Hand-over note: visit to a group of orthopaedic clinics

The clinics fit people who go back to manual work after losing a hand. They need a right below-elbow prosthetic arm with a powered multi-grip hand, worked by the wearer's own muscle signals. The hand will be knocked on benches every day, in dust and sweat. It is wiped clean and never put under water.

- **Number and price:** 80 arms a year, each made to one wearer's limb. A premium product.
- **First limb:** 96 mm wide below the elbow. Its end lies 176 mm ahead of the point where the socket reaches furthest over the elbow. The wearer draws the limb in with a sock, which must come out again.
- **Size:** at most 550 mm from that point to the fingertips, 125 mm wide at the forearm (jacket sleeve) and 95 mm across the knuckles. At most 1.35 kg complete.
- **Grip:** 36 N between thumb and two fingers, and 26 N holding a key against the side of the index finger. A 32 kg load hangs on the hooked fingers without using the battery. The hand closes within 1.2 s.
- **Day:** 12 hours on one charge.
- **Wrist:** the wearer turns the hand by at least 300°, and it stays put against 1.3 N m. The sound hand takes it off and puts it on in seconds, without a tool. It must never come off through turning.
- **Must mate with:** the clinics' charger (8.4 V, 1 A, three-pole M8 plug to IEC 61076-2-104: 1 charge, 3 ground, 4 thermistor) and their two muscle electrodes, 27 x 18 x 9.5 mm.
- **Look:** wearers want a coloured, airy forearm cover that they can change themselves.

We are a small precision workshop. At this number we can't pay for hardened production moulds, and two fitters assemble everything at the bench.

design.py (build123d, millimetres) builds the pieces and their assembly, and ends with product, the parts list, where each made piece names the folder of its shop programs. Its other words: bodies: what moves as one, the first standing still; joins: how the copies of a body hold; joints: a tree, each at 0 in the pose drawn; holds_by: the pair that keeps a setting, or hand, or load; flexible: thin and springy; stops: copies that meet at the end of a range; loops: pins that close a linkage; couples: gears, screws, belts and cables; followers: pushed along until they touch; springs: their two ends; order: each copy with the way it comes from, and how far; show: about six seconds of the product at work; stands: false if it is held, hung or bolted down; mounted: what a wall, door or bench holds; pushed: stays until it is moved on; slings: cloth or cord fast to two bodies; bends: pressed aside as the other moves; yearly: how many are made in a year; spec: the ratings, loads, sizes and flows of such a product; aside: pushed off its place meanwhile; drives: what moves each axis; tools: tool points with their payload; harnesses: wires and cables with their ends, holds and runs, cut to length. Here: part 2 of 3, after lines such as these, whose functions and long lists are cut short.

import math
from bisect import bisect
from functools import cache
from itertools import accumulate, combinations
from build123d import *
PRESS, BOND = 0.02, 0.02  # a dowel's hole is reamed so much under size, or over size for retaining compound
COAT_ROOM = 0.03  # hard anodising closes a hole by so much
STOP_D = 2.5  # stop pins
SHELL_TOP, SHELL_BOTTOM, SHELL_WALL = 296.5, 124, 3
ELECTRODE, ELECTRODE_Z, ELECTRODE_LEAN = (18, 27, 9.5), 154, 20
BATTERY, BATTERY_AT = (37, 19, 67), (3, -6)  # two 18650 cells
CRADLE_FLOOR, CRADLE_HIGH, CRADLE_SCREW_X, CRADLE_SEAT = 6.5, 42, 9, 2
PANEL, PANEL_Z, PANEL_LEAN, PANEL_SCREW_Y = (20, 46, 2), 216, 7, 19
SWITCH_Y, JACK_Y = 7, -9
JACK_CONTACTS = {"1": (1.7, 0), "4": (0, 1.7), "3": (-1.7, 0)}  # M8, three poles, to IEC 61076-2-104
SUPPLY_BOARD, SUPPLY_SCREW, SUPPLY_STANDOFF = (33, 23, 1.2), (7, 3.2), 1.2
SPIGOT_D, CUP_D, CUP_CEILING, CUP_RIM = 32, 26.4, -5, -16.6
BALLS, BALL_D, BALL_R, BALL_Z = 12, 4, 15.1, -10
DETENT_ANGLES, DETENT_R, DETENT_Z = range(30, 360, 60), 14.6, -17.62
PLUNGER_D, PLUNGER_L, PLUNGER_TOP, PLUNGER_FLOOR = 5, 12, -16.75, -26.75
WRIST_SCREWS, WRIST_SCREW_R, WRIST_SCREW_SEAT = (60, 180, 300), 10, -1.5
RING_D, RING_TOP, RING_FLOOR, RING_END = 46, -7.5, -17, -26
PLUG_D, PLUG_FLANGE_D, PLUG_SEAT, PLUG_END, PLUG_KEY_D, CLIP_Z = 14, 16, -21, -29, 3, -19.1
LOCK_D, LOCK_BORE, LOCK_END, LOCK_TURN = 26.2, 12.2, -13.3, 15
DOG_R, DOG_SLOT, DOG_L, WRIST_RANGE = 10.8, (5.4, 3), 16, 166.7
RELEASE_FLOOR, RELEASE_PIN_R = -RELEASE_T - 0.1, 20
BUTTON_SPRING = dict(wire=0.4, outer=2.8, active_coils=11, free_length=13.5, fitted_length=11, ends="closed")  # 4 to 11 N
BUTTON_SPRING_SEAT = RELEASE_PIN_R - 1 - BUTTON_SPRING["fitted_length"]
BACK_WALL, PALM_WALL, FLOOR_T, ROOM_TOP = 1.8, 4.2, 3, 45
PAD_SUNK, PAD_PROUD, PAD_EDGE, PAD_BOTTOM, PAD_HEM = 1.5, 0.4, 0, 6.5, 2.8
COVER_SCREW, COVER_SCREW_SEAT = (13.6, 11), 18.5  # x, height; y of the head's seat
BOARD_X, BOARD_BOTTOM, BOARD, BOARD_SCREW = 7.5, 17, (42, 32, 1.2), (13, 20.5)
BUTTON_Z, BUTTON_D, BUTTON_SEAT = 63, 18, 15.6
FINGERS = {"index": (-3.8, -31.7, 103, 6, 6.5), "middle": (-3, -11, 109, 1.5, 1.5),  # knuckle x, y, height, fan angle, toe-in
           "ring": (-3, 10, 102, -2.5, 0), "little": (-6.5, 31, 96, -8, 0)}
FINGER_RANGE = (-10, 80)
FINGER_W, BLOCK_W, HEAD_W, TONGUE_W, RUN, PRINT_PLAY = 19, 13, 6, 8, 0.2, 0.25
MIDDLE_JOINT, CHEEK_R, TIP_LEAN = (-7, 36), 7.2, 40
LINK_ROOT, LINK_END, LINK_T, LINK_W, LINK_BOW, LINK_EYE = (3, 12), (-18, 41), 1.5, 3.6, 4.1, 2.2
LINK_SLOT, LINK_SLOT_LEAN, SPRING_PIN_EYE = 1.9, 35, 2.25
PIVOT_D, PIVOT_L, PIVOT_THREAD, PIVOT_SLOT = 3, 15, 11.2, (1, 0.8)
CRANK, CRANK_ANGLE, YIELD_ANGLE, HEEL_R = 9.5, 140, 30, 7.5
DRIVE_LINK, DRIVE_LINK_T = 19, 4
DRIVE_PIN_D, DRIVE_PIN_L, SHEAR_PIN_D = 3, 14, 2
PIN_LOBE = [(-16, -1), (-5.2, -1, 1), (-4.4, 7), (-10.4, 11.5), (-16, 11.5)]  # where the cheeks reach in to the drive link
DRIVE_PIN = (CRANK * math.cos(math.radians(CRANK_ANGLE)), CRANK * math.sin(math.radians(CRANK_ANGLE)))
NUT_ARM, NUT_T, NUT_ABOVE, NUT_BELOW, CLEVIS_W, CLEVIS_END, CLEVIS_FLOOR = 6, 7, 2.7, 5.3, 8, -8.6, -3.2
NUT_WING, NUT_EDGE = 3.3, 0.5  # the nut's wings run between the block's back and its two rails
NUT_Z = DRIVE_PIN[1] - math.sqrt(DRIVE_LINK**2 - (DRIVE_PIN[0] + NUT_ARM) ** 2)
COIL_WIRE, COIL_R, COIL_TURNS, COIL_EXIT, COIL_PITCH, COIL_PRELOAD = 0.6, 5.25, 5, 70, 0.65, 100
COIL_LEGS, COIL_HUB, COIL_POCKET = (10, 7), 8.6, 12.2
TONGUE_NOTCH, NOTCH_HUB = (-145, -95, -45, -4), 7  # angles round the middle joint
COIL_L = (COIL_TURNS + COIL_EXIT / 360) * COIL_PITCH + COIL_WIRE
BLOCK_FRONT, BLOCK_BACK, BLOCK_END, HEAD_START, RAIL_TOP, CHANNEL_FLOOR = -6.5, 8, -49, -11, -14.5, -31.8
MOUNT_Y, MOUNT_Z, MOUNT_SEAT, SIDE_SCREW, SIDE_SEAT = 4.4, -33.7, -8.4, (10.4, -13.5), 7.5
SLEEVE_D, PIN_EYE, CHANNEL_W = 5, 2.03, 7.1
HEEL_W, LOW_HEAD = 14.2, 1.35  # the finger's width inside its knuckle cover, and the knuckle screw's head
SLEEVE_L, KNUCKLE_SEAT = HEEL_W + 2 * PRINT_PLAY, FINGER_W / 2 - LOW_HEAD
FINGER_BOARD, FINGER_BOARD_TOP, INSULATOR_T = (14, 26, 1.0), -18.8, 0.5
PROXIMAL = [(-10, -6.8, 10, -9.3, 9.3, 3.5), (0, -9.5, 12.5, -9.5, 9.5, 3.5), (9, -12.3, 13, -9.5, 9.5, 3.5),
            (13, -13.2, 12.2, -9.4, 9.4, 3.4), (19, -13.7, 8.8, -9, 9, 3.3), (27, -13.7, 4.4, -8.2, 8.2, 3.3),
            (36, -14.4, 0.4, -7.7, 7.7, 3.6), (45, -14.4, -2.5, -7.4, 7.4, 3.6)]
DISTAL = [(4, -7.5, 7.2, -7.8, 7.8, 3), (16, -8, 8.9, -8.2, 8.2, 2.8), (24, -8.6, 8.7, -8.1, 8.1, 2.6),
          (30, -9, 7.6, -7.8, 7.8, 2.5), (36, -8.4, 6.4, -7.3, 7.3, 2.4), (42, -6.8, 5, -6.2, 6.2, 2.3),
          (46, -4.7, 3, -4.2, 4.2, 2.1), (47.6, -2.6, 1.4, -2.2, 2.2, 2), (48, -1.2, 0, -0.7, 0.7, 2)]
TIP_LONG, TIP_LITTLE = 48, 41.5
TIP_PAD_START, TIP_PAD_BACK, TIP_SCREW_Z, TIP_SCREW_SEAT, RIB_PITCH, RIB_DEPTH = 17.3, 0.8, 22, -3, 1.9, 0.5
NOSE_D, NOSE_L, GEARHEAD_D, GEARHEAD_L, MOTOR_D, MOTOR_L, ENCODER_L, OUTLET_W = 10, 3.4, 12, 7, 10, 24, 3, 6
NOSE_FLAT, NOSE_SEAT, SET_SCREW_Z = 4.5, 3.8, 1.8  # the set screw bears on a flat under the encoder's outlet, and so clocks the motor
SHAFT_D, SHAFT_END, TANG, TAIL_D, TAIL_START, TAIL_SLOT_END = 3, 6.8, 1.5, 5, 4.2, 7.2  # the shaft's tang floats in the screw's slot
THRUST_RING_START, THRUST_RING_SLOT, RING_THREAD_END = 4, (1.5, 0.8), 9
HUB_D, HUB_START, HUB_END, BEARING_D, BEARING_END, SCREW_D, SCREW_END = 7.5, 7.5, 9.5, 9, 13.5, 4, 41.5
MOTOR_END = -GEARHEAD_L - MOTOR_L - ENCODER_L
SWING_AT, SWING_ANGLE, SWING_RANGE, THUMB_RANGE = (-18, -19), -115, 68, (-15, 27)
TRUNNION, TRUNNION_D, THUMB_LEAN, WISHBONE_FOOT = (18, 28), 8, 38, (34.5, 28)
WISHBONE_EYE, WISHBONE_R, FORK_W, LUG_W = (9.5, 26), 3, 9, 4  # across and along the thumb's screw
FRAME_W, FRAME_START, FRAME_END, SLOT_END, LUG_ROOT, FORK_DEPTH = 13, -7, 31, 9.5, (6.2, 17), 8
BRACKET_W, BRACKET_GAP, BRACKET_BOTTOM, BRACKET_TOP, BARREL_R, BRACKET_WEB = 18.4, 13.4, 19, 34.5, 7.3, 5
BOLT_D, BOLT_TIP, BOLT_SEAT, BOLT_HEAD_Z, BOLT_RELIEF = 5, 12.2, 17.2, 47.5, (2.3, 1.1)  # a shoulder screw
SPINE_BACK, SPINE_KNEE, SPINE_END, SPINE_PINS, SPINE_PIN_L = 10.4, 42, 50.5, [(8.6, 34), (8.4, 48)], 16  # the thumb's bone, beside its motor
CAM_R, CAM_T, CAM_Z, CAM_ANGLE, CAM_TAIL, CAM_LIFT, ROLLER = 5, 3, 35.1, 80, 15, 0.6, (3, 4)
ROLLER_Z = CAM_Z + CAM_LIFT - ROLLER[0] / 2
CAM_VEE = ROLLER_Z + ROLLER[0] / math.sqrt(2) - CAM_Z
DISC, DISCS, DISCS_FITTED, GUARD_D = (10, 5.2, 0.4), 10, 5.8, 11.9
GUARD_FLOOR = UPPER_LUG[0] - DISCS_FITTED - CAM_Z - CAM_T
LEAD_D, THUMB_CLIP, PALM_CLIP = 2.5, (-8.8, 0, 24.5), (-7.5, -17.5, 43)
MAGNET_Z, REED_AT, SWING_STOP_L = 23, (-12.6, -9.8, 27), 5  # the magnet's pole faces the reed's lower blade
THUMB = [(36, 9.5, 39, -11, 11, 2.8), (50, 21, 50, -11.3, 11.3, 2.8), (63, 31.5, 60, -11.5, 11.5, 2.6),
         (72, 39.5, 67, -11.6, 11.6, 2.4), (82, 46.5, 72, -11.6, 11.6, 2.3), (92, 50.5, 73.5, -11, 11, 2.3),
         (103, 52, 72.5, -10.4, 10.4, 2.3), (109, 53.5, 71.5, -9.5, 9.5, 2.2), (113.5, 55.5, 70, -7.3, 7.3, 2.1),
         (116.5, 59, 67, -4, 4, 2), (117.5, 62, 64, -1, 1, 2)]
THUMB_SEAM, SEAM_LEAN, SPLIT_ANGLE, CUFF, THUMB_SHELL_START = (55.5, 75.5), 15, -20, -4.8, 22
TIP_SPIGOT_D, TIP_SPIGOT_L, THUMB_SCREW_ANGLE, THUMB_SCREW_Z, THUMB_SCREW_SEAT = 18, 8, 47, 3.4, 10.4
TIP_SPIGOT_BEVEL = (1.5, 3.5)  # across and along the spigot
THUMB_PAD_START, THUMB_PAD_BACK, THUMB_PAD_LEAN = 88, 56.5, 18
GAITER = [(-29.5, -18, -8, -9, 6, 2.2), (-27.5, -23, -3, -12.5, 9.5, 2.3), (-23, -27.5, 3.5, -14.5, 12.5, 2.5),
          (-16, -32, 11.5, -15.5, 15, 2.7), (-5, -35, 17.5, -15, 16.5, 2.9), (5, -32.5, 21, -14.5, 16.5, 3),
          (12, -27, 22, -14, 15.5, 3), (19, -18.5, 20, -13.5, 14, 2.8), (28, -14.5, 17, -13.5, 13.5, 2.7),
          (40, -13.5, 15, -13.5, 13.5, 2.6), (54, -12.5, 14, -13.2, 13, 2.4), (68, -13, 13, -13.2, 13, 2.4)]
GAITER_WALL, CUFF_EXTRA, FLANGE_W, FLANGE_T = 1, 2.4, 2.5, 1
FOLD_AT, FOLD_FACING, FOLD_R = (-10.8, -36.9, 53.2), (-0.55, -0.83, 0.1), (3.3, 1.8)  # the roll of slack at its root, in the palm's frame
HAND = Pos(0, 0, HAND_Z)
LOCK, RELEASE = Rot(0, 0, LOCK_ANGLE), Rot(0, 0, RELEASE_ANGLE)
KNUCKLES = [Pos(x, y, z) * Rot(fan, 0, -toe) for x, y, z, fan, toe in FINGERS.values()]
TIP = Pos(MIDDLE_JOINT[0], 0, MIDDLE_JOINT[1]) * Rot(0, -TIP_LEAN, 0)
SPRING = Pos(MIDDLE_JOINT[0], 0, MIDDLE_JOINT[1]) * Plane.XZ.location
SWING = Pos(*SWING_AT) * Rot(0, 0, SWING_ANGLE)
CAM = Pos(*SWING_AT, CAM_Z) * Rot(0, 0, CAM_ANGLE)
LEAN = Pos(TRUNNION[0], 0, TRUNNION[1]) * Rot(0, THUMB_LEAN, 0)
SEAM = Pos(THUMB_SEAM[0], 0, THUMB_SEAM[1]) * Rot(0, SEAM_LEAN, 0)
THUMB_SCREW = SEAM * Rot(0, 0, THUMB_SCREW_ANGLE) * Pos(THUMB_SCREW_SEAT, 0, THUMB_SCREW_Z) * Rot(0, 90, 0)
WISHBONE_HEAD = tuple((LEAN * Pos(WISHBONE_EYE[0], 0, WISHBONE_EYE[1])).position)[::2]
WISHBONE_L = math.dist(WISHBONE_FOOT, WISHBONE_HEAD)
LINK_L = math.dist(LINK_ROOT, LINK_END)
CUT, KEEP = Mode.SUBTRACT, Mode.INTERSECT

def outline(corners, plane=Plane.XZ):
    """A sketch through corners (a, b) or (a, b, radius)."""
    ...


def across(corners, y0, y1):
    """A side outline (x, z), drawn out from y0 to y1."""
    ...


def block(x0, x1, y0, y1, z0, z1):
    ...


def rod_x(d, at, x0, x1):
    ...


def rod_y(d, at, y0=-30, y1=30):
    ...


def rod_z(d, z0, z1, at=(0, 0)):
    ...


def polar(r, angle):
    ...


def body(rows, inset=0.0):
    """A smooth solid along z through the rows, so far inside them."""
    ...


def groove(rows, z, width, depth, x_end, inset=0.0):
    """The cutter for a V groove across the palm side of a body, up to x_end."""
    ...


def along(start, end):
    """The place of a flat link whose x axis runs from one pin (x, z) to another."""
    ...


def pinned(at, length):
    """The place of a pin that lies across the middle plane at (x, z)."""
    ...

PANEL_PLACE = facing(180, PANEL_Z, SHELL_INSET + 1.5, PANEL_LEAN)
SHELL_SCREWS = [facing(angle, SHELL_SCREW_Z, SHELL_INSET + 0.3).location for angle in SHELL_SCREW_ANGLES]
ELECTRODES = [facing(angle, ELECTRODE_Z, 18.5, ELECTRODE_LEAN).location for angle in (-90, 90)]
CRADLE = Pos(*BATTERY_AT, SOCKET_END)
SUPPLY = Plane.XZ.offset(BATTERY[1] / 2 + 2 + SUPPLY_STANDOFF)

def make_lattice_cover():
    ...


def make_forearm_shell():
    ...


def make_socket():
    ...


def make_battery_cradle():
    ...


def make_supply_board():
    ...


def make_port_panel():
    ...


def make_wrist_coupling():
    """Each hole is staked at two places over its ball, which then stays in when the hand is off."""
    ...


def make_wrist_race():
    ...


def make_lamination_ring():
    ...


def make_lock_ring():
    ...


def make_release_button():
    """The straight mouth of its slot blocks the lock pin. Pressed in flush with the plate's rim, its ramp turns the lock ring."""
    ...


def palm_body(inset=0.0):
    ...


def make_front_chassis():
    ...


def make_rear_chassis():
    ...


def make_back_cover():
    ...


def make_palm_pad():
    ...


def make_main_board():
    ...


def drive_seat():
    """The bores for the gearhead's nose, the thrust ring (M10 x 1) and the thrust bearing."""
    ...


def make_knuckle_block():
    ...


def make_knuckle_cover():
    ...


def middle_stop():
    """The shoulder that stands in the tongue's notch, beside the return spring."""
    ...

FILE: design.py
def make_proximal_finger():
    x, z = MIDDLE_JOINT
    shoulder = [(-16, -12), (-16, -4), (-9.4, 1), (-8.2, 5.6, 4), (-2, 9.2, 8), (8.2, 7, 2.5), (9.6, 12.2), (16, 12.2), (16, -12)]
    with BuildPart() as segment:
        add(body(PROXIMAL))
        with BuildSketch(Plane.XZ):
            Polygon((-16, z), (-16, 10), polar(HEEL_R, 210), (HEEL_R, 0), (9.6, 11), (14, 11.8), (14, 16), (4, z - 3), (x + CHEEK_R, z), align=None)
            Circle(HEEL_R)  # passes over the lead nut when a knock folds the finger
            with Locations(MIDDLE_JOINT):
                Circle(CHEEK_R)
        extrude(amount=12, both=True, mode=KEEP)
        add([across(shoulder, s * HEEL_W / 2, s * 12) for s in (-1, 1)], mode=CUT)
        room = [(-16, -10), (16, -10), (15.6, 5, 10), (9.6, 12.8, 10), (2, 16), (-5, 27), (-11.5, 24), (-10.4, 11.5), (-16, 10)]
        lobes = [across(PIN_LOBE, s * (DRIVE_LINK_T / 2 + RUN), s * HEAD_W) for s in (-1, 1)]
        add(across(room, -HEAD_W / 2 - RUN, HEAD_W / 2 + RUN) - lobes, mode=CUT)
        with BuildSketch(Plane.XZ):  # fork for the outer segment's tongue
            Polygon((-16, 19), (-9, 21), (-3.4, 29.4), (4, 33), (4, 50), (-16, 50), align=None)
            with Locations(MIDDLE_JOINT):
                Circle(CHEEK_R + 0.4)
        fork = extrude(amount=TONGUE_W / 2 + RUN, both=True, mode=Mode.PRIVATE)
        add(fork - middle_stop(), mode=CUT)
        add(block(x, x + COIL_R + COIL_WIRE / 2, 2.6, TONGUE_W / 2 + RUN, z - COIL_LEGS[0] - 0.8, z), mode=CUT)  # spring leg's seat
        extrude(outline([(-16, 9), (-9, 9), (-9, 24), (-16, 24)]), LINK_SLOT / 2 + RUN, both=True, mode=CUT)
        with BuildSketch(Plane.XZ):  # the drive pin's slot, which lets a knock fold the finger
            with BuildLine(mode=Mode.PRIVATE):
                arc = CenterArc((0, 0), CRANK, CRANK_ANGLE, -YIELD_ANGLE)
            SlotArc(arc, DRIVE_PIN_D + PRINT_PLAY)
        extrude(amount=DRIVE_PIN_L / 2 + 0.4, both=True, mode=CUT)
        add(rod_y(DRIVE_PIN_D + PRINT_PLAY, DRIVE_PIN, 0, 12), mode=CUT)
        add(rod_y(SLEEVE_D + PRINT_PLAY, (0, 0)), mode=CUT)
        add([rod_y(PIVOT_D + PRINT_PLAY, MIDDLE_JOINT, -12, 0), rod_y(4, MIDDLE_JOINT, 0, 12)], mode=CUT)  # M3 insert in the far cheek
    return segment.part


def tip_rows(length):
    squeeze = (length - TIP_PAD_START) / (TIP_LONG - TIP_PAD_START)
    return [(min(z, TIP_PAD_START) + max(z - TIP_PAD_START, 0) * squeeze, *rest) for z, *rest in DISTAL]


def pad_zone(back, start, lean=0):
    rise, run = polar(60, lean)
    return across([(back, start, 3), (back + run, start + rise), (back - 30, start + rise), (back - 30, start + 1.5)], -20, 20)


def outer_segment(length):
    """Built along its own axis, from the middle joint."""
    back = TIP.inverse()
    x, z = MIDDLE_JOINT
    with BuildPart() as segment:
        add(body(tip_rows(length)))
        add(back * across([(-30, 40.5), (-13, 45, 20), (5, 45), (5, 20), (-30, 20)], -12, 12), mode=CUT)
        add(across([(8.5, length - 17), (5.9, length - 14, 2), (3.2, length - 1), (10, length - 1)], -12, 12), mode=CUT)  # nail
        with BuildSketch(Plane(back * Plane.XZ.location)):
            Polygon((-20.6, 40.4), (x - 5, z - 5), (x + 6, z + 3.6), (-6.6, 46.4), (-13, 47), (-19.8, 44.4), align=None)
            with Locations(MIDDLE_JOINT):
                Circle(CHEEK_R)
        extrude(amount=TONGUE_W / 2, both=True)
        add(pad_zone(TIP_PAD_BACK, TIP_PAD_START), mode=CUT)
        add(back * across([(-24, 43.2), (-15.5, 43.8), (-10, 37.5), (-9.5, 33), (-5, 26), (-24, 26)], -LINK_SLOT / 2, LINK_SLOT / 2), mode=CUT)
        with BuildSketch(Plane(back * SPRING)):  # the return spring's pocket, its leg's seat and the other leg's sweep
            Circle(COIL_POCKET / 2)
            with Locations(Rot(0, 0, COIL_EXIT) * Pos(COIL_R + COIL_WIRE / 2, 0)):
                Rectangle(1.2, COIL_LEGS[1] + 0.6, align=(Align.MAX, Align.MIN))
            Polygon((0, 0), *(polar(11, angle) for angle in TONGUE_NOTCH), align=None)
            Circle(COIL_HUB / 2, mode=CUT)
        extrude(amount=-10, mode=CUT)
        with BuildSketch(Plane(back * SPRING)):  # the notch for the first segment's stop
            Polygon((0, 0), *(polar(11, angle) for angle in TONGUE_NOTCH), align=None)
            Circle(NOTCH_HUB / 2, mode=CUT)
        extrude(amount=10, mode=CUT)
        add([back * rod_y(d, at) for d, at in ((PIVOT_D + PRINT_PLAY, MIDDLE_JOINT), (2, LINK_END))], mode=CUT)
        add([back * rod_y(3.6, LINK_END, s * (TONGUE_W / 2 - 0.3), s * 12) for s in (-1, 1)], mode=CUT)
        add(rod_x(1.6, (0, TIP_SCREW_Z), 0, 6), mode=CUT)
    return segment.part


def ribbed_pad(rows, zone, ribs, rib_end):
    with BuildPart() as pad:
        add(body(rows))
        add(zone, mode=KEEP)
        add([groove(rows, rows[-1][0] - 2.6 - RIB_PITCH * k, 0.9, RIB_DEPTH, rib_end) for k in range(ribs)], mode=CUT)
    return pad.part


def finger_pad(length, ribs):
    with BuildPart() as pad:
        add(ribbed_pad(tip_rows(length), pad_zone(TIP_PAD_BACK, TIP_PAD_START), ribs, -3))
        add([rod_x(2.2, (0, TIP_SCREW_Z), -12, 2), rod_x(4, (0, TIP_SCREW_Z), -12, TIP_SCREW_SEAT)], mode=CUT)
    return pad.part


def make_distal_finger():
    return outer_segment(TIP_LONG)


def make_little_distal_finger():
    return outer_segment(TIP_LITTLE)


def make_finger_pad():
    return finger_pad(TIP_LONG, 11)


def make_little_finger_pad():
    return finger_pad(TIP_LITTLE, 8)


def make_lead_nut():
    half = NUT_T / 2
    with BuildPart() as nut:
        extrude(outline([(CLEVIS_END, -NUT_BELOW, 2), (half, -NUT_BELOW, NUT_EDGE), (half, NUT_ABOVE, NUT_EDGE),
                         (CLEVIS_END, NUT_ABOVE, 2)]), BLOCK_W / 2 - RUN, both=True)
        add([block(-10, half - NUT_WING, s * CLEVIS_W / 2, s * 10, -10, 10) for s in (-1, 1)], mode=CUT)
        add(block(-10, CLEVIS_FLOOR, -DRIVE_LINK_T / 2 - 0.1, DRIVE_LINK_T / 2 + 0.1, -10, 10), mode=CUT)
        add([rod_z(SCREW_D, -10, 10), rod_y(SHEAR_PIN_D + BOND + COAT_ROOM, (-NUT_ARM, 0))], mode=CUT)
    return nut.part


def make_lead_screw():
    r, tail = SCREW_D / 2, TAIL_D / 2
    with BuildPart() as screw:
        revolve(outline([(0, TAIL_START), (tail, TAIL_START), (tail, HUB_START), (HUB_D / 2, HUB_START), (HUB_D / 2, HUB_END), (r, HUB_END),
                         (r, SCREW_END - 0.5), (r - 0.5, SCREW_END), (0, SCREW_END)]), Axis.Z)
        add(block(-TANG / 2, TANG / 2, -HUB_D, HUB_D, 0, TAIL_SLOT_END), mode=CUT)
    return screw.part


def make_thrust_ring():
    """Takes the screw's push. It is run in against the hub, backed off 20 degrees for 0.05 of end float, and locked."""
    width, depth = THRUST_RING_SLOT
    with BuildPart() as ring:
        add(Pos(0, 0, THRUST_RING_START) * dowel(NOSE_D, HUB_START - THRUST_RING_START, 0.5))
        Hole(TAIL_D / 2 + 0.1)
        add(block(-width / 2, width / 2, -NOSE_D, NOSE_D, 0, THRUST_RING_START + depth), mode=CUT)
    return ring.part


def make_drive_link():
    with BuildPart() as link:
        with BuildSketch() as flat:
            Rectangle(DRIVE_LINK, 3.8, align=(Align.MIN, Align.CENTER))
            Circle(2.6)
            with Locations((DRIVE_LINK, 0)):
                Circle(2.9)
            fillet([v for v in flat.vertices() if abs(v.Y) > 1], 3)
            Circle(PIN_EYE / 2, mode=CUT)
            with Locations((DRIVE_LINK, 0)):
                Circle((DRIVE_PIN_D + BOND) / 2, mode=CUT)
        extrude(amount=DRIVE_LINK_T / 2, both=True)
    return link.part


def make_coupling_link():
    with BuildPart() as link:
        with BuildSketch() as flat:
            with BuildLine(mode=Mode.PRIVATE):
                bow = ThreePointArc((0, 0), (LINK_L / 2, LINK_BOW), (LINK_L, 0))
            SlotArc(bow, LINK_W)
            with Locations((0, 0), (LINK_L, 0)):
                Circle(LINK_EYE)
            Circle(PIN_EYE / 2, mode=CUT)
            with Locations((LINK_L, 0)):
                Circle(SPRING_PIN_EYE / 2, mode=CUT)
        extrude(amount=LINK_T / 2, both=True)
    return link.part


def make_shear_pin():
    return dowel(SHEAR_PIN_D, CLEVIS_W)


def make_knuckle_sleeve():
    with BuildPart() as sleeve:
        add(dowel(SLEEVE_D + 0.02, SLEEVE_L, 0.3))
        Hole(1)  # M2
    return sleeve.part


def make_pivot_screw():
    with BuildPart() as screw:
        add(dowel(PIVOT_D, PIVOT_L, 0.3))
        Box(PIVOT_SLOT[0], 2 * PIVOT_D, 2 * PIVOT_SLOT[1], mode=CUT)
    return screw.part


def finger_board_blank(thickness):
    with BuildPart() as board:
        with BuildSketch():
            Rectangle(*FINGER_BOARD[:2], align=(Align.CENTER, Align.MAX))
            with Locations((MOUNT_Y, MOUNT_Z - FINGER_BOARD_TOP)):
                Circle(1.1, mode=CUT)
        extrude(amount=thickness)
    return board.part


def make_actuator_board():
    return finger_board_blank(FINGER_BOARD[2])


def make_board_insulator():
    return finger_board_blank(INSULATOR_T)


# ---------------------------------------------------------------- thumb

@cache
def thumb_skin():
    return body(THUMB)


def bracket_side():
    x, z = WISHBONE_FOOT
    return outline([(-10, BRACKET_BOTTOM), (16, BRACKET_BOTTOM), (x + 3.2, z - 2.4, 2.6), (x + 3.2, z + 2.6, 2.6),
                    (21, BRACKET_TOP), (-10, BRACKET_TOP)])


def bracket_plan():
    half, gap, end = BRACKET_W / 2, BRACKET_GAP / 2, WISHBONE_FOOT[0] + 4
    plan = [(-BARREL_R, -BARREL_R, BARREL_R - 0.1), (3, -BARREL_R, 6), (9, -half, 6), (end, -half), (end, -gap), (BRACKET_WEB, -gap, 3.2)]
    return outline([*plan, *((x, -y, *r) for x, y, *r in reversed(plan))], Plane.XY.offset(BRACKET_TOP))


def make_thumb_bracket():
    with BuildPart() as bracket:
        extrude(bracket_plan(), BRACKET_BOTTOM - BRACKET_TOP)
        extrude(bracket_side(), 12, both=True, mode=KEEP)
        add([rod_y(TRUNNION_D, TRUNNION), rod_y(2.5 - PRESS, WISHBONE_FOOT), rod_z(BOLT_D, 0, 50)], mode=CUT)
        add(block(-ROLLER[0] / 2, ROLLER[0] / 2, -10, 10, ROLLER_Z - ROLLER[0] / 2, 50), mode=CUT)  # the rollers' slot
        add([rod_z(STOP_D - PRESS, 0, BRACKET_BOTTOM + SWING_STOP_L, (0, s * CAM_R)) for s in (-1, 1)], mode=CUT)
        add(rod_x(3.1, (0, MAGNET_Z), -10, 2.2 - BARREL_R), mode=CUT)
    return bracket.part


def spine(play=0.0):
    """The corners of the frame's spine, from its back round to the motor's side."""
    x, z = WISHBONE_EYE
    return [(x + 3 + play, FRAME_END, 3), (SPINE_BACK + play, SPINE_KNEE, 3), (SPINE_BACK + play, SPINE_END + play, 1.5),
            (FRAME_W / 2 - play, SPINE_END + play, 1.5)]


def frame_side(*root_radius):
    half, slot, (x, z) = FRAME_W / 2, TRUNNION_D / 2 + 0.05, WISHBONE_EYE
    return outline([(-half, FRAME_END), (-half, FRAME_START, 1), (-slot, FRAME_START, 0.5), (-slot, SLOT_END + slot, slot - 0.05),
                    (slot, SLOT_END + slot, slot - 0.05), (slot, FRAME_START, 0.5), (half, FRAME_START, 1), (half, z - 5, 3),
                    (x + 3, z - 2, 2.5), *spine(), (half, FRAME_END, *root_radius)])


def make_thumb_frame():
    with BuildPart() as frame:
        extrude(frame_side(), FRAME_W / 2, both=True)
        add([block(LUG_ROOT[0], 20, s * LUG_W / 2, s * 10, LUG_ROOT[1], SPINE_END) for s in (-1, 1)], mode=CUT)
        add([rod_y(2.5 - PRESS, WISHBONE_EYE), *(rod_y(2, at) for at in SPINE_PINS), rod_z(SCREW_D + 0.3, 0, FRAME_END)], mode=CUT)
        add([Pos(0, 0, FRAME_END) * Rot(0, 180, 0) * bore for bore in drive_seat()], mode=CUT)
        add(rod_x(2, (0, FRAME_END - SET_SCREW_Z), 0, 20), mode=CUT)
    return frame.part


def make_wishbone():
    with BuildPart() as wishbone:
        with BuildSketch():
            with Locations((WISHBONE_L / 2, 0)):
                SlotCenterToCenter(WISHBONE_L, 2 * WISHBONE_R)
        extrude(amount=FORK_W / 2, both=True)
        Cylinder(WISHBONE_R, BRACKET_GAP - RUN)
        add(block(WISHBONE_L - FORK_DEPTH, 30, -5, 5, -LUG_W / 2 - 0.1, LUG_W / 2 + 0.1), mode=CUT)
        with Locations((0, 0), (WISHBONE_L, 0)):
            Hole(1.265)
    return wishbone.part


def make_trunnion_nut():
    with BuildPart() as nut:
        add(dowel(TRUNNION_D - 0.06, BRACKET_W, 0.4))
        add(rod_y(SCREW_D, (0, BRACKET_W / 2)), mode=CUT)
    return nut.part


CAM_SEATS = [SWING_ANGLE - CAM_ANGLE - swing for swing in (0, SWING_RANGE)]


def make_thumb_cam():
    vee = across([(0, CAM_VEE), (-CAM_VEE - 1, -1), (CAM_VEE + 1, -1)], -BARREL_R, BARREL_R)
    run_out = [Pos(0, s * BARREL_R) * Solid.make_cone(CAM_VEE - 0.02, 0, CAM_VEE - 0.02) for s in (-1, 1)]
    with BuildPart() as cam:
        with BuildSketch() as flat:
            Circle(BARREL_R)
            Rectangle(CAM_TAIL, 3, align=(Align.MIN, Align.CENTER))
            fillet([v for v in flat.vertices() if abs(v.Y) > 1], 1)
            Circle(BOLT_D / 2 + 0.05, mode=CUT)
        extrude(amount=CAM_T)
        add([Rot(0, 0, angle) * cutter for angle in CAM_SEATS for cutter in (vee, *run_out)], mode=CUT)
    return cam.part


def make_spring_guard():  # the disc springs' seat, whose skirt keeps the thumb's lead off them
    with BuildPart() as guard:
        add(tube(GUARD_D, DISC[1], CAM_LIFT + 0.4, DISCS_FITTED + GUARD_FLOOR))
        add(rod_z(DISC[0] + 0.3, 0, DISCS_FITTED), mode=CUT)
    return guard.part


BOLT_OUTSIDE = [(1.1, BOLT_TIP), (1.5, BOLT_TIP + 0.4), (1.5, BOLT_SEAT), (BOLT_D / 2 - 0.32, BOLT_SEAT),
                (BOLT_D / 2 - 0.02, BOLT_SEAT + 0.3), (BOLT_D / 2 - 0.02, BOLT_HEAD_Z), (3.5, BOLT_HEAD_Z), (3.5, BOLT_HEAD_Z + 2)]


def make_thumb_bolt():
    with BuildPart() as bolt:
        revolve(outline([(0, BOLT_TIP), *BOLT_OUTSIDE, (0, BOLT_HEAD_Z + 2)]), Axis.Z)
        add(tube(4, BOLT_RELIEF[0], BOLT_SEAT - BOLT_RELIEF[1], BOLT_SEAT), mode=CUT)
        add(block(-5, 5, -0.5, 0.5, BOLT_HEAD_Z + 1, BOLT_HEAD_Z + 3), mode=CUT)
    return bolt.part


def spigot_bevel(play=0):
    """Taken off the spigot and left in the tip's bore, where the thumb narrows toward its pad."""
    x, top = -TIP_SPIGOT_D / 2 - play, TIP_SPIGOT_L + 2 * play
    inward, along = TIP_SPIGOT_BEVEL
    return across([(x - inward, top - 2 * along), (x + inward, top), (x - inward, top)], -10, 10)


def make_thumb_body():
    """Pinned to the frame's spine, and clear of the gear motor."""
    half, slot = FRAME_W / 2 + 0.15, LUG_W / 2 + 0.1
    with BuildPart() as shell:
        add(thumb_skin())
        add([SEAM * block(-40, 40, -20, 20, 0, 60), LEAN * block(-40, 40, -20, 20, -20, THUMB_SHELL_START)], mode=CUT)
        split = SEAM * Rot(0, 0, SPLIT_ANGLE) * block(0, 20, -0.25, 0.25, CUFF, 1)
        add(split - Pos(-0.4, 0, 0) * thumb_skin(), mode=CUT)  # seam above the cuff
        add(SEAM * (Pos(0, 0, -1) * dowel(TIP_SPIGOT_D, TIP_SPIGOT_L + 1, 0.6) - spigot_bevel()))
        add(LEAN * block(-half, half, -half, half, 0, FRAME_END + 0.1), mode=CUT)
        add(LEAN * block(0, 20, -FORK_W / 2 - 0.3, FORK_W / 2 + 0.3, 0, FRAME_END + 0.1), mode=CUT)
        add(LEAN * across([*spine(0.15)[:-1], (0, SPINE_END + 0.15), (0, WISHBONE_EYE[1]), (15, WISHBONE_EYE[1])], -slot, slot), mode=CUT)
        add(LEAN * block(0, 20, -slot, slot, 0, SPINE_KNEE), mode=CUT)
        add([LEAN * rod_y(2, at) for at in SPINE_PINS], mode=CUT)
        add(LEAN * rod_z(GEARHEAD_D + 0.6, 0, FRAME_END + GEARHEAD_L + 1), mode=CUT)
        add(LEAN * rod_z(MOTOR_D + 0.8, 0, FRAME_END - MOTOR_END + 0.6), mode=CUT)
        channel = [(0, 0), (-7.9, 0), (-7.9, 27), (-10, 27), (-10, 30), (-9, 41), (-8.4, 52), (-8.4, 65.6), (0, 65.6)]
        add([LEAN * across(channel, -3.4, 3.4), LEAN * rod_z(LEAD_D, 0, 28, THUMB_CLIP[:2])], mode=CUT)  # the lead's way and clip
        add([LEAN * rod_y(2.5 + PRINT_PLAY, WISHBONE_EYE), THUMB_SCREW * rod_z(1.25, -6, 0)], mode=CUT)
    return shell.part


def make_thumb_tip():
    with BuildPart() as tip:
        add(thumb_skin())
        add(SEAM * block(-80, 40, -20, 20, -80, 0.1), mode=CUT)
        add(pad_zone(THUMB_PAD_BACK, THUMB_PAD_START, THUMB_PAD_LEAN), mode=CUT)
        add(across([(74, 99.5), (71.6, 102.5, 2), (69.4, 118), (78, 118)], -12, 12), mode=CUT)  # nail
        add(SEAM * (rod_z(TIP_SPIGOT_D + 0.3, 0, TIP_SPIGOT_L + 0.3) - spigot_bevel(0.15)), mode=CUT)
        add([THUMB_SCREW * rod_z(1.8, -3, 0), THUMB_SCREW * rod_z(3.2, 0, 6)], mode=CUT)
    return tip.part


def make_thumb_pad():
    """Reaches over the thumb's crown, where the fingertips land."""
    return ribbed_pad(THUMB, pad_zone(THUMB_PAD_BACK, THUMB_PAD_START, THUMB_PAD_LEAN), 14, THUMB_PAD_BACK + 3)


def gaiter_form():
    """The gaiter's outside, filled."""
    seam = body(GAITER, -0.3) & block(0, 30, -0.4, 0.4, -20, 66)
    flange = LEAN * body(GAITER, -FLANGE_W) & SWING.inverse() * palm_body(-PAD_PROUD - FLANGE_T)
    fold = SWING.inverse() * Plane(FOLD_AT, z_dir=FOLD_FACING).location * Solid.make_torus(*FOLD_R)
    return LEAN * (body(GAITER) + seam) - SEAM * block(-40, 40, -30, 30, CUFF, 60) + flange + fold


def gaiter_room():
    rows = [(z + GAITER_WALL * min(max(-z / 20, 0), 1), x0 + (0 < z < 20), *rest) for z, x0, *rest in GAITER]
    cuff = [(z, x0 + CUFF_EXTRA, x1 - CUFF_EXTRA, y0 + CUFF_EXTRA, y1 - CUFF_EXTRA, n) for z, x0, x1, y0, y1, n in rows[-2:]]
    return LEAN * body(rows[:-2] + cuff, GAITER_WALL)

def make_gaiter():
    """Rubber of 30 Shore A, thin and soft enough for the drive to stretch it when the opposed thumb opens."""
    with BuildPart() as gaiter:
        add(gaiter_form())
        add(SWING.inverse() * palm_body(-PAD_PROUD), mode=CUT)
        add(gaiter_room(), mode=CUT)
        add(thumb_skin(), mode=CUT)
    return gaiter.part


# ---------------------------------------------------------------- springs and bought parts

def dowel(d, length, edge=None):
    with BuildPart() as pin:
        Cylinder(d / 2, length, align=(Align.CENTER, Align.CENTER, Align.MIN))
        chamfer(pin.edges().filter_by(GeomType.CIRCLE), edge or d / 10)
    return pin.part


def tube(d, bore, z0, z1):
    with BuildPart() as ring:
        with BuildSketch(Plane.XY.offset(z0)):
            Circle(d / 2)
            Circle(bore / 2, mode=CUT)
        extrude(amount=z1 - z0)
    return ring.part


def make_button_spring():
    return tube(BUTTON_SPRING["outer"], BUTTON_SPRING["outer"] - 2 * BUTTON_SPRING["wire"], 0, BUTTON_SPRING["fitted_length"])


def make_return_spring():
    with BuildPart() as spring:
        add(tube(2 * COIL_R + COIL_WIRE, 2 * COIL_R - COIL_WIRE, -COIL_L, 0))
        add(rod_y(COIL_WIRE - 0.02, (COIL_R, COIL_WIRE / 2 - COIL_L), -COIL_LEGS[0], 0))
        add(Rot(0, 0, COIL_EXIT) * rod_y(COIL_WIRE - 0.02, (COIL_R, -COIL_WIRE / 2), 0, COIL_LEGS[1]))
    return spring.part


def make_detent_plunger():
    r, top, end = PLUNGER_D / 2, PLUNGER_TOP, PLUNGER_TOP - PLUNGER_L
    with BuildPart() as plunger:
        revolve(outline([(0, end), (r - 0.4, end), (r, end + 0.4), (r, top - 0.6), (r - 0.6, top), (1.39, top), (1.53, top - 0.35),
                         (1.53, PLUNGER_FLOOR), (0, PLUNGER_FLOOR)]), Axis.Z)
        add(block(-0.4, 0.4, -r, r, end, end + 1), mode=CUT)
    return plunger.part


def make_detent_spring():
    return tube(3, 2.1, PLUNGER_FLOOR, DETENT_Z - 1.07)


def make_cam_spring():
    return tube(*DISC[:2], 0, DISCS_FITTED)


def cap_screw(d, length, low=False):
    head, high, key = {(2, False): (3.8, 2, 1.5), (2, True): (3.8, LOW_HEAD, 1.3), (3, False): (5.5, 3, 2.5)}[d, low]
    with BuildPart() as screw:
        add(rod_z(head, 0, high))
        chamfer(screw.edges().sort_by(Axis.Z)[-1], d / 10)
        add(rod_z(d, -length, 0))
        with BuildSketch(Plane.XY.offset(high)):
            RegularPolygon(key / 2, 6, major_radius=False)
        extrude(amount=-0.55 * high, mode=CUT)
    return screw.part


def countersunk_screw(d, length):
    with BuildPart() as screw:
        revolve(outline([(0, 0), (1.12 * d, 0), (d / 2, -0.62 * d), (d / 2, -length), (0, -length)]), Axis.Z)
        with BuildSketch():
            RegularPolygon(d / 3, 6, major_radius=False)
        extrude(amount=-0.44 * d, mode=CUT)
    return screw.part


def tapping_screw(d, length):
    with BuildPart() as screw:
        revolve(outline([(0, 0.83 * d), (0.95 * d, 0.83 * d, 0.35 * d), (0.95 * d, 0), (d / 2, 0),
                         (d / 2, 0.8 * d - length), (d / 10, -length), (0, -length)]), Axis.Z)
        with BuildSketch(Plane.XY.offset(0.83 * d)):
            Rectangle(d, d / 4)
            Rectangle(d / 4, d)
        extrude(amount=-0.45 * d, mode=CUT)
    return screw.part


def make_set_screw():
    with BuildPart() as screw:
        add(Pos(0, 0, -3) * dowel(2, 3, 0.24))
        with BuildSketch():
            RegularPolygon(0.45, 6, major_radius=False)
        extrude(amount=-1.2, mode=CUT)
    return screw.part


def make_ball(d):
    with BuildPart() as ball:
        Sphere(d / 2)
    return ball.part


def make_gear_motor():
    with BuildPart() as motor:
        add([Pos(0, 0, -1) * dowel(NOSE_D - 0.02, NOSE_L + 1, 0.3), rod_z(GEARHEAD_D, -GEARHEAD_L, 0), rod_z(MOTOR_D, MOTOR_END, -1)])
        add([block(s * NOSE_FLAT, s * NOSE_D, -5, 5, SET_SCREW_Z - 1.1, SET_SCREW_Z + 1.1) for s in (-1, 1)], mode=CUT)
        add(block(0, 7.6, -OUTLET_W / 2, OUTLET_W / 2, MOTOR_END, MOTOR_END + ENCODER_L))  # the encoder's outlet
        add(rod_z(SHAFT_D + 0.06, 0, NOSE_L), mode=CUT)
    return motor.part


def make_motor_shaft():
    with BuildPart() as shaft:
        add(rod_z(SHAFT_D, 0, SHAFT_END))
        add([block(s * (TANG / 2 - 0.03), s * 2, -2, 2, NOSE_SEAT, SHAFT_END) for s in (-1, 1)], mode=CUT)
    return shaft.part


def make_thrust_seat():
    return tube(BEARING_D - 0.02, SCREW_D + 0.2, BEARING_END - 1.2, BEARING_END)


def make_thrust_race():
    with BuildPart() as race:
        add(tube(BEARING_D - 0.2, SCREW_D, HUB_END, HUB_END + 1.2))
        add(tube(BEARING_D - 1.2, SCREW_D + 1.2, HUB_END + 1.2, BEARING_END - 1.2))  # balls and cage
    return race.part


def make_slip_ring_socket():
    with BuildPart() as socket:
        add([rod_z(10, CUP_CEILING, 0), rod_z(12, LOCK_END - 0.1, CUP_CEILING), rod_z(16, LOCK_END - 2.7, LOCK_END - 0.1)])
        add(rod_z(5, -20, -3), mode=CUT)
    return socket.part


def make_slip_ring_plug():
    with BuildPart() as plug:
        add([rod_z(PLUG_D - 0.1, PLUG_END, PLUG_SEAT), rod_z(PLUG_FLANGE_D - 0.1, PLUG_SEAT, CLIP_Z)])
        add(Pos(0, 0, PLUG_SEAT) * dowel(4.94, 17.5))
        add(rod_z(PLUG_KEY_D - 0.1, PLUG_SEAT, CLIP_Z, (0, PLUG_FLANGE_D / 2)))  # key
    return plug.part


def make_circlip():
    with BuildPart() as clip:
        add(tube(16.8, 13.4, 0, 1))
        add(block(0, 10, -2, 2, 0, 1), mode=CUT)
    return clip.part


def make_electrode():
    with BuildPart() as electrode:
        with BuildSketch():
            RectangleRounded(*ELECTRODE[:2], 4)
        extrude(amount=ELECTRODE[2] - 0.5)
        chamfer(electrode.faces().sort_by(Axis.Z)[-1].edges(), 2)
        add(block(-13, 13, -2.5, 2.5, 5, 6.5))  # suspension legs
        with GridLocations(0, 8, 1, 3):
            Box(12, 4.5, 1)
    return electrode.part


def make_battery():
    with BuildPart() as battery:
        with BuildSketch():
            SlotOverall(*BATTERY[:2])
        extrude(amount=BATTERY[2])
    return battery.part


def make_power_switch():
    with BuildPart() as switch:
        add([block(-5.2, 5.2, -7.5, 7.5, 0, 1.5), block(-4.3, 4.3, -6.7, 6.7, -10, 0)])
        extrude(outline([(-5, 1.5), (5, 1.5), (5, 3.8), (0, 2.4)], Plane.YZ), 3.2, both=True)
        add([block(-2, 2, s * 6.7, s * 7.2, -PANEL[2] - 1.5, -PANEL[2]) for s in (-1, 1)])
        with Locations((0, 0, -11)), GridLocations(0, 4.5, 1, 3):
            Box(2.8, 0.5, 4)
    return switch.part


def make_charging_socket():
    with BuildPart() as jack:
        add([rod_z(10, 0, 2), rod_z(8, -8, 0), rod_z(6.5, -13, -8)])
        add([rod_z(1.2, -6, 2, at) for at in JACK_CONTACTS.values()], mode=CUT)
    return jack.part


def make_socket_nut():
    with BuildPart() as nut:
        with BuildSketch():
            RegularPolygon(5, 6, major_radius=False)
            Circle(4, mode=CUT)
        extrude(amount=2)
    return nut.part


def make_membrane_switch():
    with BuildPart() as switch:
        add([rod_z(BUTTON_D, 0, 0.8), dowel(10, 1.3, 0.4), block(4, 7, -2, 2, -3, 0)])
    return switch.part


def make_reed_switch():
    with BuildPart() as reed:
        Box(2.6, 2.6, 10)
    return reed.part


# ---------------------------------------------------------------- assembly

TO_BACK, TO_PALM, TO_FAR, TO_NEAR, DOWN = Rot(0, 90, 0), Rot(0, -90, 0), Rot(-90, 0, 0), Rot(90, 0, 0), Rot(0, 180, 0)
UPRIGHT = Plane.YZ.location
ROOTS = [HAND * place for place in KNUCKLES]
BRACKET = HAND * SWING
DRIVES = [*(root * Pos(0, 0, BLOCK_END) for root in ROOTS), BRACKET * LEAN * Pos(0, 0, FRAME_END) * DOWN]
SET_SCREWS = [place * Pos(0, 0, SET_SCREW_Z) * turn for place, turn in zip(DRIVES, (*[TO_BACK] * 4, TO_PALM))]
PORT = PANEL_PLACE.location
MAIN_BOARD = HAND * Pos(BOARD_X, 0, BOARD_BOTTOM) * UPRIGHT
SUPPLY_PLACE = CRADLE * SUPPLY.location
DETENT_PLACES = [HAND * Pos(*polar(DETENT_R, angle)) for angle in DETENT_ANGLES]
BALL_PLACES = [HAND * LOCK * Rot(0, 0, 360 * k / BALLS) * Pos(BALL_R, 0, BALL_Z) for k in range(BALLS)]
SIDES = ((-1, TO_NEAR), (1, TO_FAR))

if __name__ == "__main__":
    knuckle_block, knuckle_cover, knuckle_sleeve = make_knuckle_block(), make_knuckle_cover(), make_knuckle_sleeve()
    proximal, distal, finger_pad_long = make_proximal_finger(), make_distal_finger(), make_finger_pad()
    lead_nut, lead_screw, drive_link, coupling_link = make_lead_nut(), make_lead_screw(), make_drive_link(), make_coupling_link()
    drive_pin, return_spring, detent_spring = dowel(DRIVE_PIN_D, DRIVE_PIN_L), make_return_spring(), make_detent_spring()
    finger_board, insulator, electrode, plunger = make_actuator_board(), make_board_insulator(), make_electrode(), make_detent_plunger()
    motor, shaft, thrust_seat, thrust_race = make_gear_motor(), make_motor_shaft(), make_thrust_seat(), make_thrust_race()
    set_screw, pivot_screw, spring_pin = make_set_screw(), make_pivot_screw(), tube(2, 1, 0, 8)
    dowel_6, shear_pin, stop_pin, ball_3, ball_4 = dowel(2, 6), make_shear_pin(), dowel(STOP_D, 2 * SWING_STOP_L), make_ball(3), make_ball(4)
    thrust_ring, spine_pin, roller = make_thrust_ring(), tube(2, 1, 0, SPINE_PIN_L), dowel(*ROLLER, 0.2)
    m2x6, low_m2x6, m2x8, m3x8 = cap_screw(2, 6), cap_screw(2, 6, low=True), cap_screw(2, 8), cap_screw(3, 8)
    sunk_m2, sunk_m3, insert = countersunk_screw(2, 8), countersunk_screw(3, 6), tube(4, 3, -4, 0)
    tapping_2, tapping_3, short_insert = tapping_screw(2, 8), tapping_screw(2.9, 9.5), tube(4, 3, -3, 0)
    assembly = Compound(children=[
        Location() * make_socket(),  # Socket-1
        Location() * make_forearm_shell(),  # Forearm shell-1
        Location() * make_lattice_cover(),  # Lattice cover-1
        *[place * Pos(0, 0, -SHELL_WALL) * insert for place in SHELL_SCREWS],  # Threaded insert
        *[place * sunk_m3 for place in SHELL_SCREWS],  # Shell screw
        *[place * electrode for place in ELECTRODES],  # Electrode
        CRADLE * make_battery_cradle(),  # Battery cradle-1
        *[CRADLE * Pos(s * CRADLE_SCREW_X, 0, CRADLE_SEAT) * tapping_3 for s in (-1, 1)],  # Cradle screw
        CRADLE * Pos(0, 0, CRADLE_FLOOR) * make_battery(),  # Battery-1
        SUPPLY_PLACE * make_supply_board(),  # Supply board-1
        *[SUPPLY_PLACE * Pos(s * SUPPLY_SCREW[0], SUPPLY_SCREW[1], SUPPLY_BOARD[2]) * tapping_2 for s in (-1, 1)],  # Supply screw
        PORT * make_port_panel(),  # Port panel-1
        PORT * Pos(0, SWITCH_Y) * make_power_switch(),  # Power switch-1
        PORT * Pos(0, JACK_Y) * make_charging_socket(),  # Charging socket-1
        PORT * Pos(0, JACK_Y, -PANEL[2] - 2) * make_socket_nut(),  # Charging socket nut-1
        *[PORT * Pos(0, s * PANEL_SCREW_Y) * tapping_2 for s in (-1, 1)],  # Panel screw
        HAND * make_lamination_ring(),  # Lamination ring-1
        HAND * LOCK * Pos(-DOG_R, 0, RING_END) * dowel(STOP_D, 12),  # Wrist stop pin-1
        *[place * plunger for place in DETENT_PLACES],  # Detent plunger
        *[place * detent_spring for place in DETENT_PLACES],  # Detent spring
        *[place * Pos(0, 0, DETENT_Z) * ball_3 for place in DETENT_PLACES],  # Detent ball
        HAND * make_slip_ring_plug(),  # Slip ring plug-1
        HAND * Pos(0, 0, CLIP_Z) * make_circlip(),  # Circlip-1
        HAND * make_wrist_race(),  # Wrist race-1
        HAND * make_wrist_coupling(),  # Wrist coupling-1
        *[place * ball_4 for place in BALL_PLACES],  # Wrist ball
        HAND * LOCK * make_lock_ring(),  # Lock ring-1
        HAND * LOCK * Pos(DOG_R, 0, CUP_RIM + 0.4) * tube(STOP_D, 1.2, 0, DOG_L),  # Lock pin-1
        HAND * RELEASE * Pos(0, 0, RELEASE_FLOOR) * make_release_button(),  # Release button-1
        HAND * RELEASE * Pos(RELEASE_PIN_R, 0, RELEASE_FLOOR) * dowel(2, 5),  # Button pin-1
        HAND * RELEASE * Pos(BUTTON_SPRING_SEAT, 0, FLOOR_T / 2) * TO_BACK * make_button_spring(),  # Button spring-1
        HAND * make_slip_ring_socket(),  # Slip ring socket-1
        *[HAND * Pos(*polar(WRIST_SCREW_R, a), WRIST_SCREW_SEAT) * DOWN * m3x8 for a in WRIST_SCREWS],  # Wrist screw
        HAND * make_front_chassis(),  # Front chassis-1
        HAND * make_rear_chassis(),  # Rear chassis-1
        HAND * make_back_cover(),  # Back cover-1
        *[HAND * Pos(COVER_SCREW[0], s * COVER_SCREW_SEAT, COVER_SCREW[1]) * turn * m2x8 for s, turn in SIDES],  # Cover screw
        HAND * Pos(BUTTON_SEAT, 0, BUTTON_Z) * TO_BACK * make_membrane_switch(),  # Membrane switch-1
        HAND * make_palm_pad(),  # Palm pad-1
        MAIN_BOARD * make_main_board(),  # Main board-1
        HAND * Pos(REED_AT) * make_reed_switch(),  # Reed switch-1
        *[place * motor for place in DRIVES],  # Gear motor
        *[place * shaft for place in DRIVES],  # Motor shaft
        *[place * lead_screw for place in DRIVES],  # Lead screw
        *[place * thrust_ring for place in DRIVES],  # Thrust ring
        *[place * Pos(0, 0, NOSE_FLAT + 3) * set_screw for place in SET_SCREWS],  # Set screw
        *[place * thrust_seat for place in DRIVES],  # Thrust bearing seat
        *[place * thrust_race for place in DRIVES],  # Thrust bearing race
        *[root * knuckle_block for root in ROOTS],  # Knuckle block
        *[root * Pos(MOUNT_SEAT, s * MOUNT_Y, MOUNT_Z) * TO_PALM * sunk_m2 for root in ROOTS for s in (-1, 1)],  # Mount screw
        *[root * Pos(0, 0, NUT_Z) * lead_nut for root in ROOTS],  # Lead nut
        *[root * pinned((-NUT_ARM, NUT_Z), CLEVIS_W) * shear_pin for root in ROOTS],  # Shear pin
        *[root * along((-NUT_ARM, NUT_Z), DRIVE_PIN) * drive_link for root in ROOTS],  # Drive link
        *[root * pinned(DRIVE_PIN, DRIVE_PIN_L) * drive_pin for root in ROOTS],  # Drive pin
        *[root * along(LINK_ROOT, LINK_END) * coupling_link for root in ROOTS],  # Coupling link
        *[root * pinned(LINK_ROOT, 6) * dowel_6 for root in ROOTS],  # Root pin
        *[root * pinned(LINK_END, 8) * spring_pin for root in ROOTS],  # Link pin
        *[root * pinned((0, 0), SLEEVE_L) * knuckle_sleeve for root in ROOTS],  # Knuckle sleeve
        *[root * proximal for root in ROOTS],  # Proximal finger
        *[root * pinned(MIDDLE_JOINT, PIVOT_L) * pivot_screw for root in ROOTS],  # Pivot screw
        *[root * pinned(MIDDLE_JOINT, PIVOT_L) * Pos(0, 0, PIVOT_L - 0.1) * short_insert for root in ROOTS],  # Pivot insert
        *[root * SPRING * return_spring for root in ROOTS],  # Return spring
        *[root * TIP * distal for root in ROOTS[:3]],  # Distal finger
        *[root * TIP * finger_pad_long for root in ROOTS[:3]],  # Finger pad
        ROOTS[3] * TIP * make_little_distal_finger(),  # Little distal finger-1
        ROOTS[3] * TIP * make_little_finger_pad(),  # Little finger pad-1
        *[root * TIP * Pos(TIP_SCREW_SEAT, 0, TIP_SCREW_Z) * TO_PALM * tapping_2 for root in ROOTS],  # Pad screw
        *[root * knuckle_cover for root in ROOTS],  # Knuckle cover
        *[root * Pos(0, s * KNUCKLE_SEAT, 0) * turn * low_m2x6 for root in ROOTS for s, turn in SIDES],  # Knuckle screw
        *[root * Pos(SIDE_SCREW[0], s * SIDE_SEAT, SIDE_SCREW[1]) * turn * m2x6 for root in ROOTS for s, turn in SIDES],  # Side screw
        *[root * Pos(BLOCK_BACK, 0, FINGER_BOARD_TOP) * UPRIGHT * insulator for root in ROOTS],  # Board insulator
        *[root * Pos(BLOCK_BACK + INSULATOR_T, 0, FINGER_BOARD_TOP) * UPRIGHT * finger_board for root in ROOTS],  # Actuator board
        *[root * Pos(BLOCK_BACK + INSULATOR_T + FINGER_BOARD[2], MOUNT_Y, MOUNT_Z) * TO_BACK * m2x6 for root in ROOTS],  # Board screw
        *[HAND * Pos(BOARD_X + BOARD[2], s * BOARD_SCREW[0], BOARD_SCREW[1]) * TO_BACK * m2x6 for s in (-1, 1)],  # Board screw
        BRACKET * Pos(0, 0, BOLT_SEAT) * tube(4, 3, -5.7, 0),  # Thumb insert-1
        BRACKET * make_thumb_bolt(),  # Thumb bolt-1
        BRACKET * make_thumb_bracket(),  # Thumb bracket-1
        *[BRACKET * Pos(0, s * CAM_R, BRACKET_BOTTOM - SWING_STOP_L) * stop_pin for s in (-1, 1)],  # Swing stop pin
        BRACKET * Pos(0.2 - BARREL_R, 0, MAGNET_Z) * TO_BACK * dowel(3, 2, 0.15),  # Magnet-1
        *[BRACKET * Pos(0, s * CAM_R) * pinned((0, ROLLER_Z), ROLLER[1]) * roller for s in (-1, 1)],  # Cam roller
        HAND * CAM * make_thumb_cam(),  # Thumb cam-1
        HAND * CAM * Pos(0, 0, CAM_T) * make_cam_spring(),  # Cam spring-1
        HAND * CAM * Pos(0, 0, CAM_T) * make_spring_guard(),  # Spring guard-1
        BRACKET * LEAN * pinned((0, 0), BRACKET_W) * make_trunnion_nut(),  # Trunnion nut-1
        BRACKET * along(WISHBONE_FOOT, WISHBONE_HEAD) * make_wishbone(),  # Wishbone-1
        BRACKET * pinned(WISHBONE_FOOT, 18) * dowel(2.5, 18),  # Wishbone foot pin-1
        BRACKET * pinned(WISHBONE_HEAD, 10) * dowel(2.5, 10),  # Wishbone head pin-1
        BRACKET * LEAN * make_thumb_frame(),  # Thumb frame-1
        BRACKET * make_thumb_body(),  # Thumb body-1
        *[BRACKET * LEAN * pinned(at, SPINE_PIN_L) * spine_pin for at in SPINE_PINS],  # Spine pin
        BRACKET * make_thumb_tip(),  # Thumb tip-1
        BRACKET * make_thumb_pad(),  # Thumb pad-1
        BRACKET * THUMB_SCREW * tapping_screw(1.6, 4),  # Thumb tip screw-1
        BRACKET * make_gaiter(),  # Gaiter-1
    ])


# ---------------------------------------------------------------- product

def spot(place, x=0.0, y=0.0, z=0.0):
    return [round(v, 3) for v in (place * Pos(x, y, z)).position]


def way(place, x, y, z):
    return [round(v, 5) for v in (place * Pos(x, y, z)).position - place.position]


def copies(name, *numbers):
    return [f"{name}-{n}" for n in numbers]


def put(names, direction=None, travel=20, place=Location()):
    step = {"put": [names] if isinstance(names, str) else names}
    return step | ({"from": way(place, *direction), "travel": travel} if direction else {})


def hinge(name, on, moves, place, at, **more):
    return {"name": name, "type": "hinge", "on": on, "moves": moves, "at": spot(place, at[0], 0, at[1]), "axis": way(place, 0, -1, 0), **more}


def pin_loop(first, second, place, at):
    return {"between": [first, second], "at": spot(place, at[0], 0, at[1]), "axis": way(place, 0, -1, 0)}


def made(name, material, finish, **more):
    return {name: {"folder": name.lower().replace(" ", "_"), "material": material, "finish": finish, **more}}


def steel_pin(name, standard, grams):
    return {name: {"bought": standard, "finish": "blackened steel", "material": "spring steel", "grams": grams}}


def thread(male, d, pitch, start, end):
    return {"male": male, "d": d, "pitch": pitch, "from": list(start), "to": list(end)}


def grip(seconds, *angles):
    return {"move": dict(zip(("wrist", "thumb swing", "thumb", *FINGERS), angles)), "seconds": seconds}


UP, BELOW, BACK, FRONT, FAR, NEAR = (0, 0, 1), (0, 0, -1), (1, 0, 0), (-1, 0, 0), (0, 1, 0), (0, -1, 0)
DIGITS = list(zip(range(1, 5), FINGERS, ROOTS))
TIPS = [*((f"Distal finger-{n}", f"Finger pad-{n}") for n in (1, 2, 3)), ("Little distal finger-1", "Little finger pad-1")]
NYLON, RUBBER = "#26282c plastic", "#1d2124 rubber"
STAINLESS, HARD_STAINLESS, ALLOY = "stainless steel 303", "stainless steel 420", "aluminium 7075-T6"
MOTOR = "coreless DC gear motor 10 x 24 mm, 7.4 V 2.6 ohm 22000 rpm, planetary gearbox 20:1, with magnetic encoder"
THRUST = "thrust ball bearing F4-9M, 4 x 9 x 4"
PLUNGER = "spring plunger M5 x 12 with a captive 3 mm ball, stroke 0.9, heavy spring 15 to 22 N"
DETENTS = list(enumerate(DETENT_PLACES, 1))


def screw_body(n):
    return [f"{name}-{n}" for name in ("Motor shaft", "Lead screw", "Thrust bearing race")]


def drive_steps(n):
    place = DRIVES[n - 1]
    return [{"group": f"screw {n}", "steps": [put(f"Lead screw-{n}"), put([f"Thrust bearing race-{n}", f"Thrust bearing seat-{n}"], UP, 40, place)]},
            put(f"@screw {n}", BELOW, 50, place), put(f"Thrust ring-{n}", BELOW, 35, place),
            put([f"Gear motor-{n}", f"Motor shaft-{n}"], BELOW, 35, place), put(f"Set screw-{n}", UP, 15, SET_SCREWS[n - 1])]


def finger_bodies(n, name):
    return {f"{name} proximal": [f"Proximal finger-{n}", f"Pivot screw-{n}", f"Pivot insert-{n}", f"Return spring-{n}"],
            f"{name} distal": [*TIPS[n - 1], f"Pad screw-{n}", f"Link pin-{n}"],
            f"{name} coupling link": [f"Coupling link-{n}"], f"{name} drive link": [f"Drive link-{n}", f"Drive pin-{n}"],
            f"{name} nut": [f"Lead nut-{n}", f"Shear pin-{n}"], f"{name} screw": screw_body(n)}


def finger_joints(name, root):
    return [hinge(name, "hand", f"{name} proximal", root, (0, 0), range=FINGER_RANGE),
            hinge(f"{name} middle joint", f"{name} proximal", f"{name} distal", root, MIDDLE_JOINT),
            hinge(f"{name} coupling link", "hand", f"{name} coupling link", root, LINK_ROOT),
            {"name": f"{name} nut", "type": "slide", "on": "hand", "moves": f"{name} nut", "at": spot(root, 0, 0, NUT_Z), "axis": way(root, *UP)},
            hinge(f"{name} drive link", f"{name} nut", f"{name} drive link", root, (-NUT_ARM, NUT_Z)),
            {"name": f"{name} screw", "type": "hinge", "on": "hand", "moves": f"{name} screw",
             "at": spot(root, 0, 0, BLOCK_END + HUB_END), "axis": way(root, *UP)}]


def finger_joins(n):
    segment, pad = TIPS[n - 1]
    return [[f"Shear pin-{n}", f"Lead nut-{n}", "glue"], [f"Drive pin-{n}", f"Drive link-{n}", "glue"],
            [f"Root pin-{n}", f"Knuckle block-{n}", "glue"], [f"Knuckle sleeve-{n}", f"Knuckle block-{n}", "press"],
            [f"Link pin-{n}", segment, "press"], [pad, segment, "glue"], [f"Pivot insert-{n}", f"Proximal finger-{n}", "press"]]


def finger_steps(n, name, root):
    segment, pad = TIPS[n - 1]
    near, far = 2 * n - 1, 2 * n
    return [{"group": name, "steps": [
        put(f"Knuckle block-{n}"), {"put": [f"Lead nut-{n}"], "path": [way(root, 0, 0, 4.2), way(root, -20, 0, 0)]}, *drive_steps(n),
        put(f"Drive link-{n}", FRONT, 15, root), put(f"Shear pin-{n}", FAR, 15, root),
        put(f"Coupling link-{n}", UP, 15, root), put(f"Root pin-{n}", FAR, 15, root),
        put(f"Proximal finger-{n}", (-0.45, 0, 0.89), 70, root), put([f"Knuckle sleeve-{n}", f"Drive pin-{n}"], FAR, 20, root),
        put(f"Pivot insert-{n}", FAR, 20, root),
        {"group": f"{name} tip", "steps": [put(segment), put(pad, FRONT, 15, root * TIP), put(f"Pad screw-{n}", FRONT, 15, root * TIP),
                                           put(f"Return spring-{n}", FAR, 15, root)]},
        put(f"@{name} tip", UP, 25, root), put([f"Pivot screw-{n}", f"Link pin-{n}"], NEAR, 20, root),
        *(put(f"{part}-{n}", BACK, 20, root) for part in ("Board insulator", "Actuator board", "Board screw")),
        put(f"Knuckle cover-{n}", BACK, 35, root), put([f"Knuckle screw-{near}", f"Side screw-{near}"], NEAR, 15, root),
        put([f"Knuckle screw-{far}", f"Side screw-{far}"], FAR, 15, root)]},
        put(f"@{name}", UP, 95, root), put(copies("Mount screw", near, far), FRONT, 15, root)]


DRIVE_SEATS = [*copies("Knuckle block", 1, 2, 3, 4), "Thumb frame-1"]
THREAD_LOCKED = [*((f"{name}-{n}", seat) for name in ("Thrust ring", "Set screw") for n, seat in enumerate(DRIVE_SEATS, 1)),
                 *((f"Pivot screw-{n}", f"Pivot insert-{n}") for n in range(1, 5)), ("Thumb bolt-1", "Thumb insert-1"),
                 ("Wrist race-1", "Lamination ring-1"), ("Slip ring socket-1", "Wrist coupling-1"),
                 *((f"Detent plunger-{n}", "Lamination ring-1") for n, _ in DETENTS)]
THUMB_STEPS = [
    put("Thumb bracket-1"), put(copies("Swing stop pin", 1, 2), BELOW), put(copies("Cam roller", 1, 2), UP), put("Magnet-1", FRONT, 10, BRACKET),
    put("Thumb cam-1", UP), put("Trunnion nut-1", FAR, 25, BRACKET), put("Thumb frame-1", UP, 30, BRACKET * LEAN), *drive_steps(5),
    put("Thumb body-1", UP, 60, BRACKET * LEAN), put(copies("Spine pin", 1, 2), FAR, 25, BRACKET), put("Wishbone-1", BACK, 20, BRACKET * LEAN),
    put(["Wishbone foot pin-1", "Wishbone head pin-1"], FAR, 25, BRACKET)]
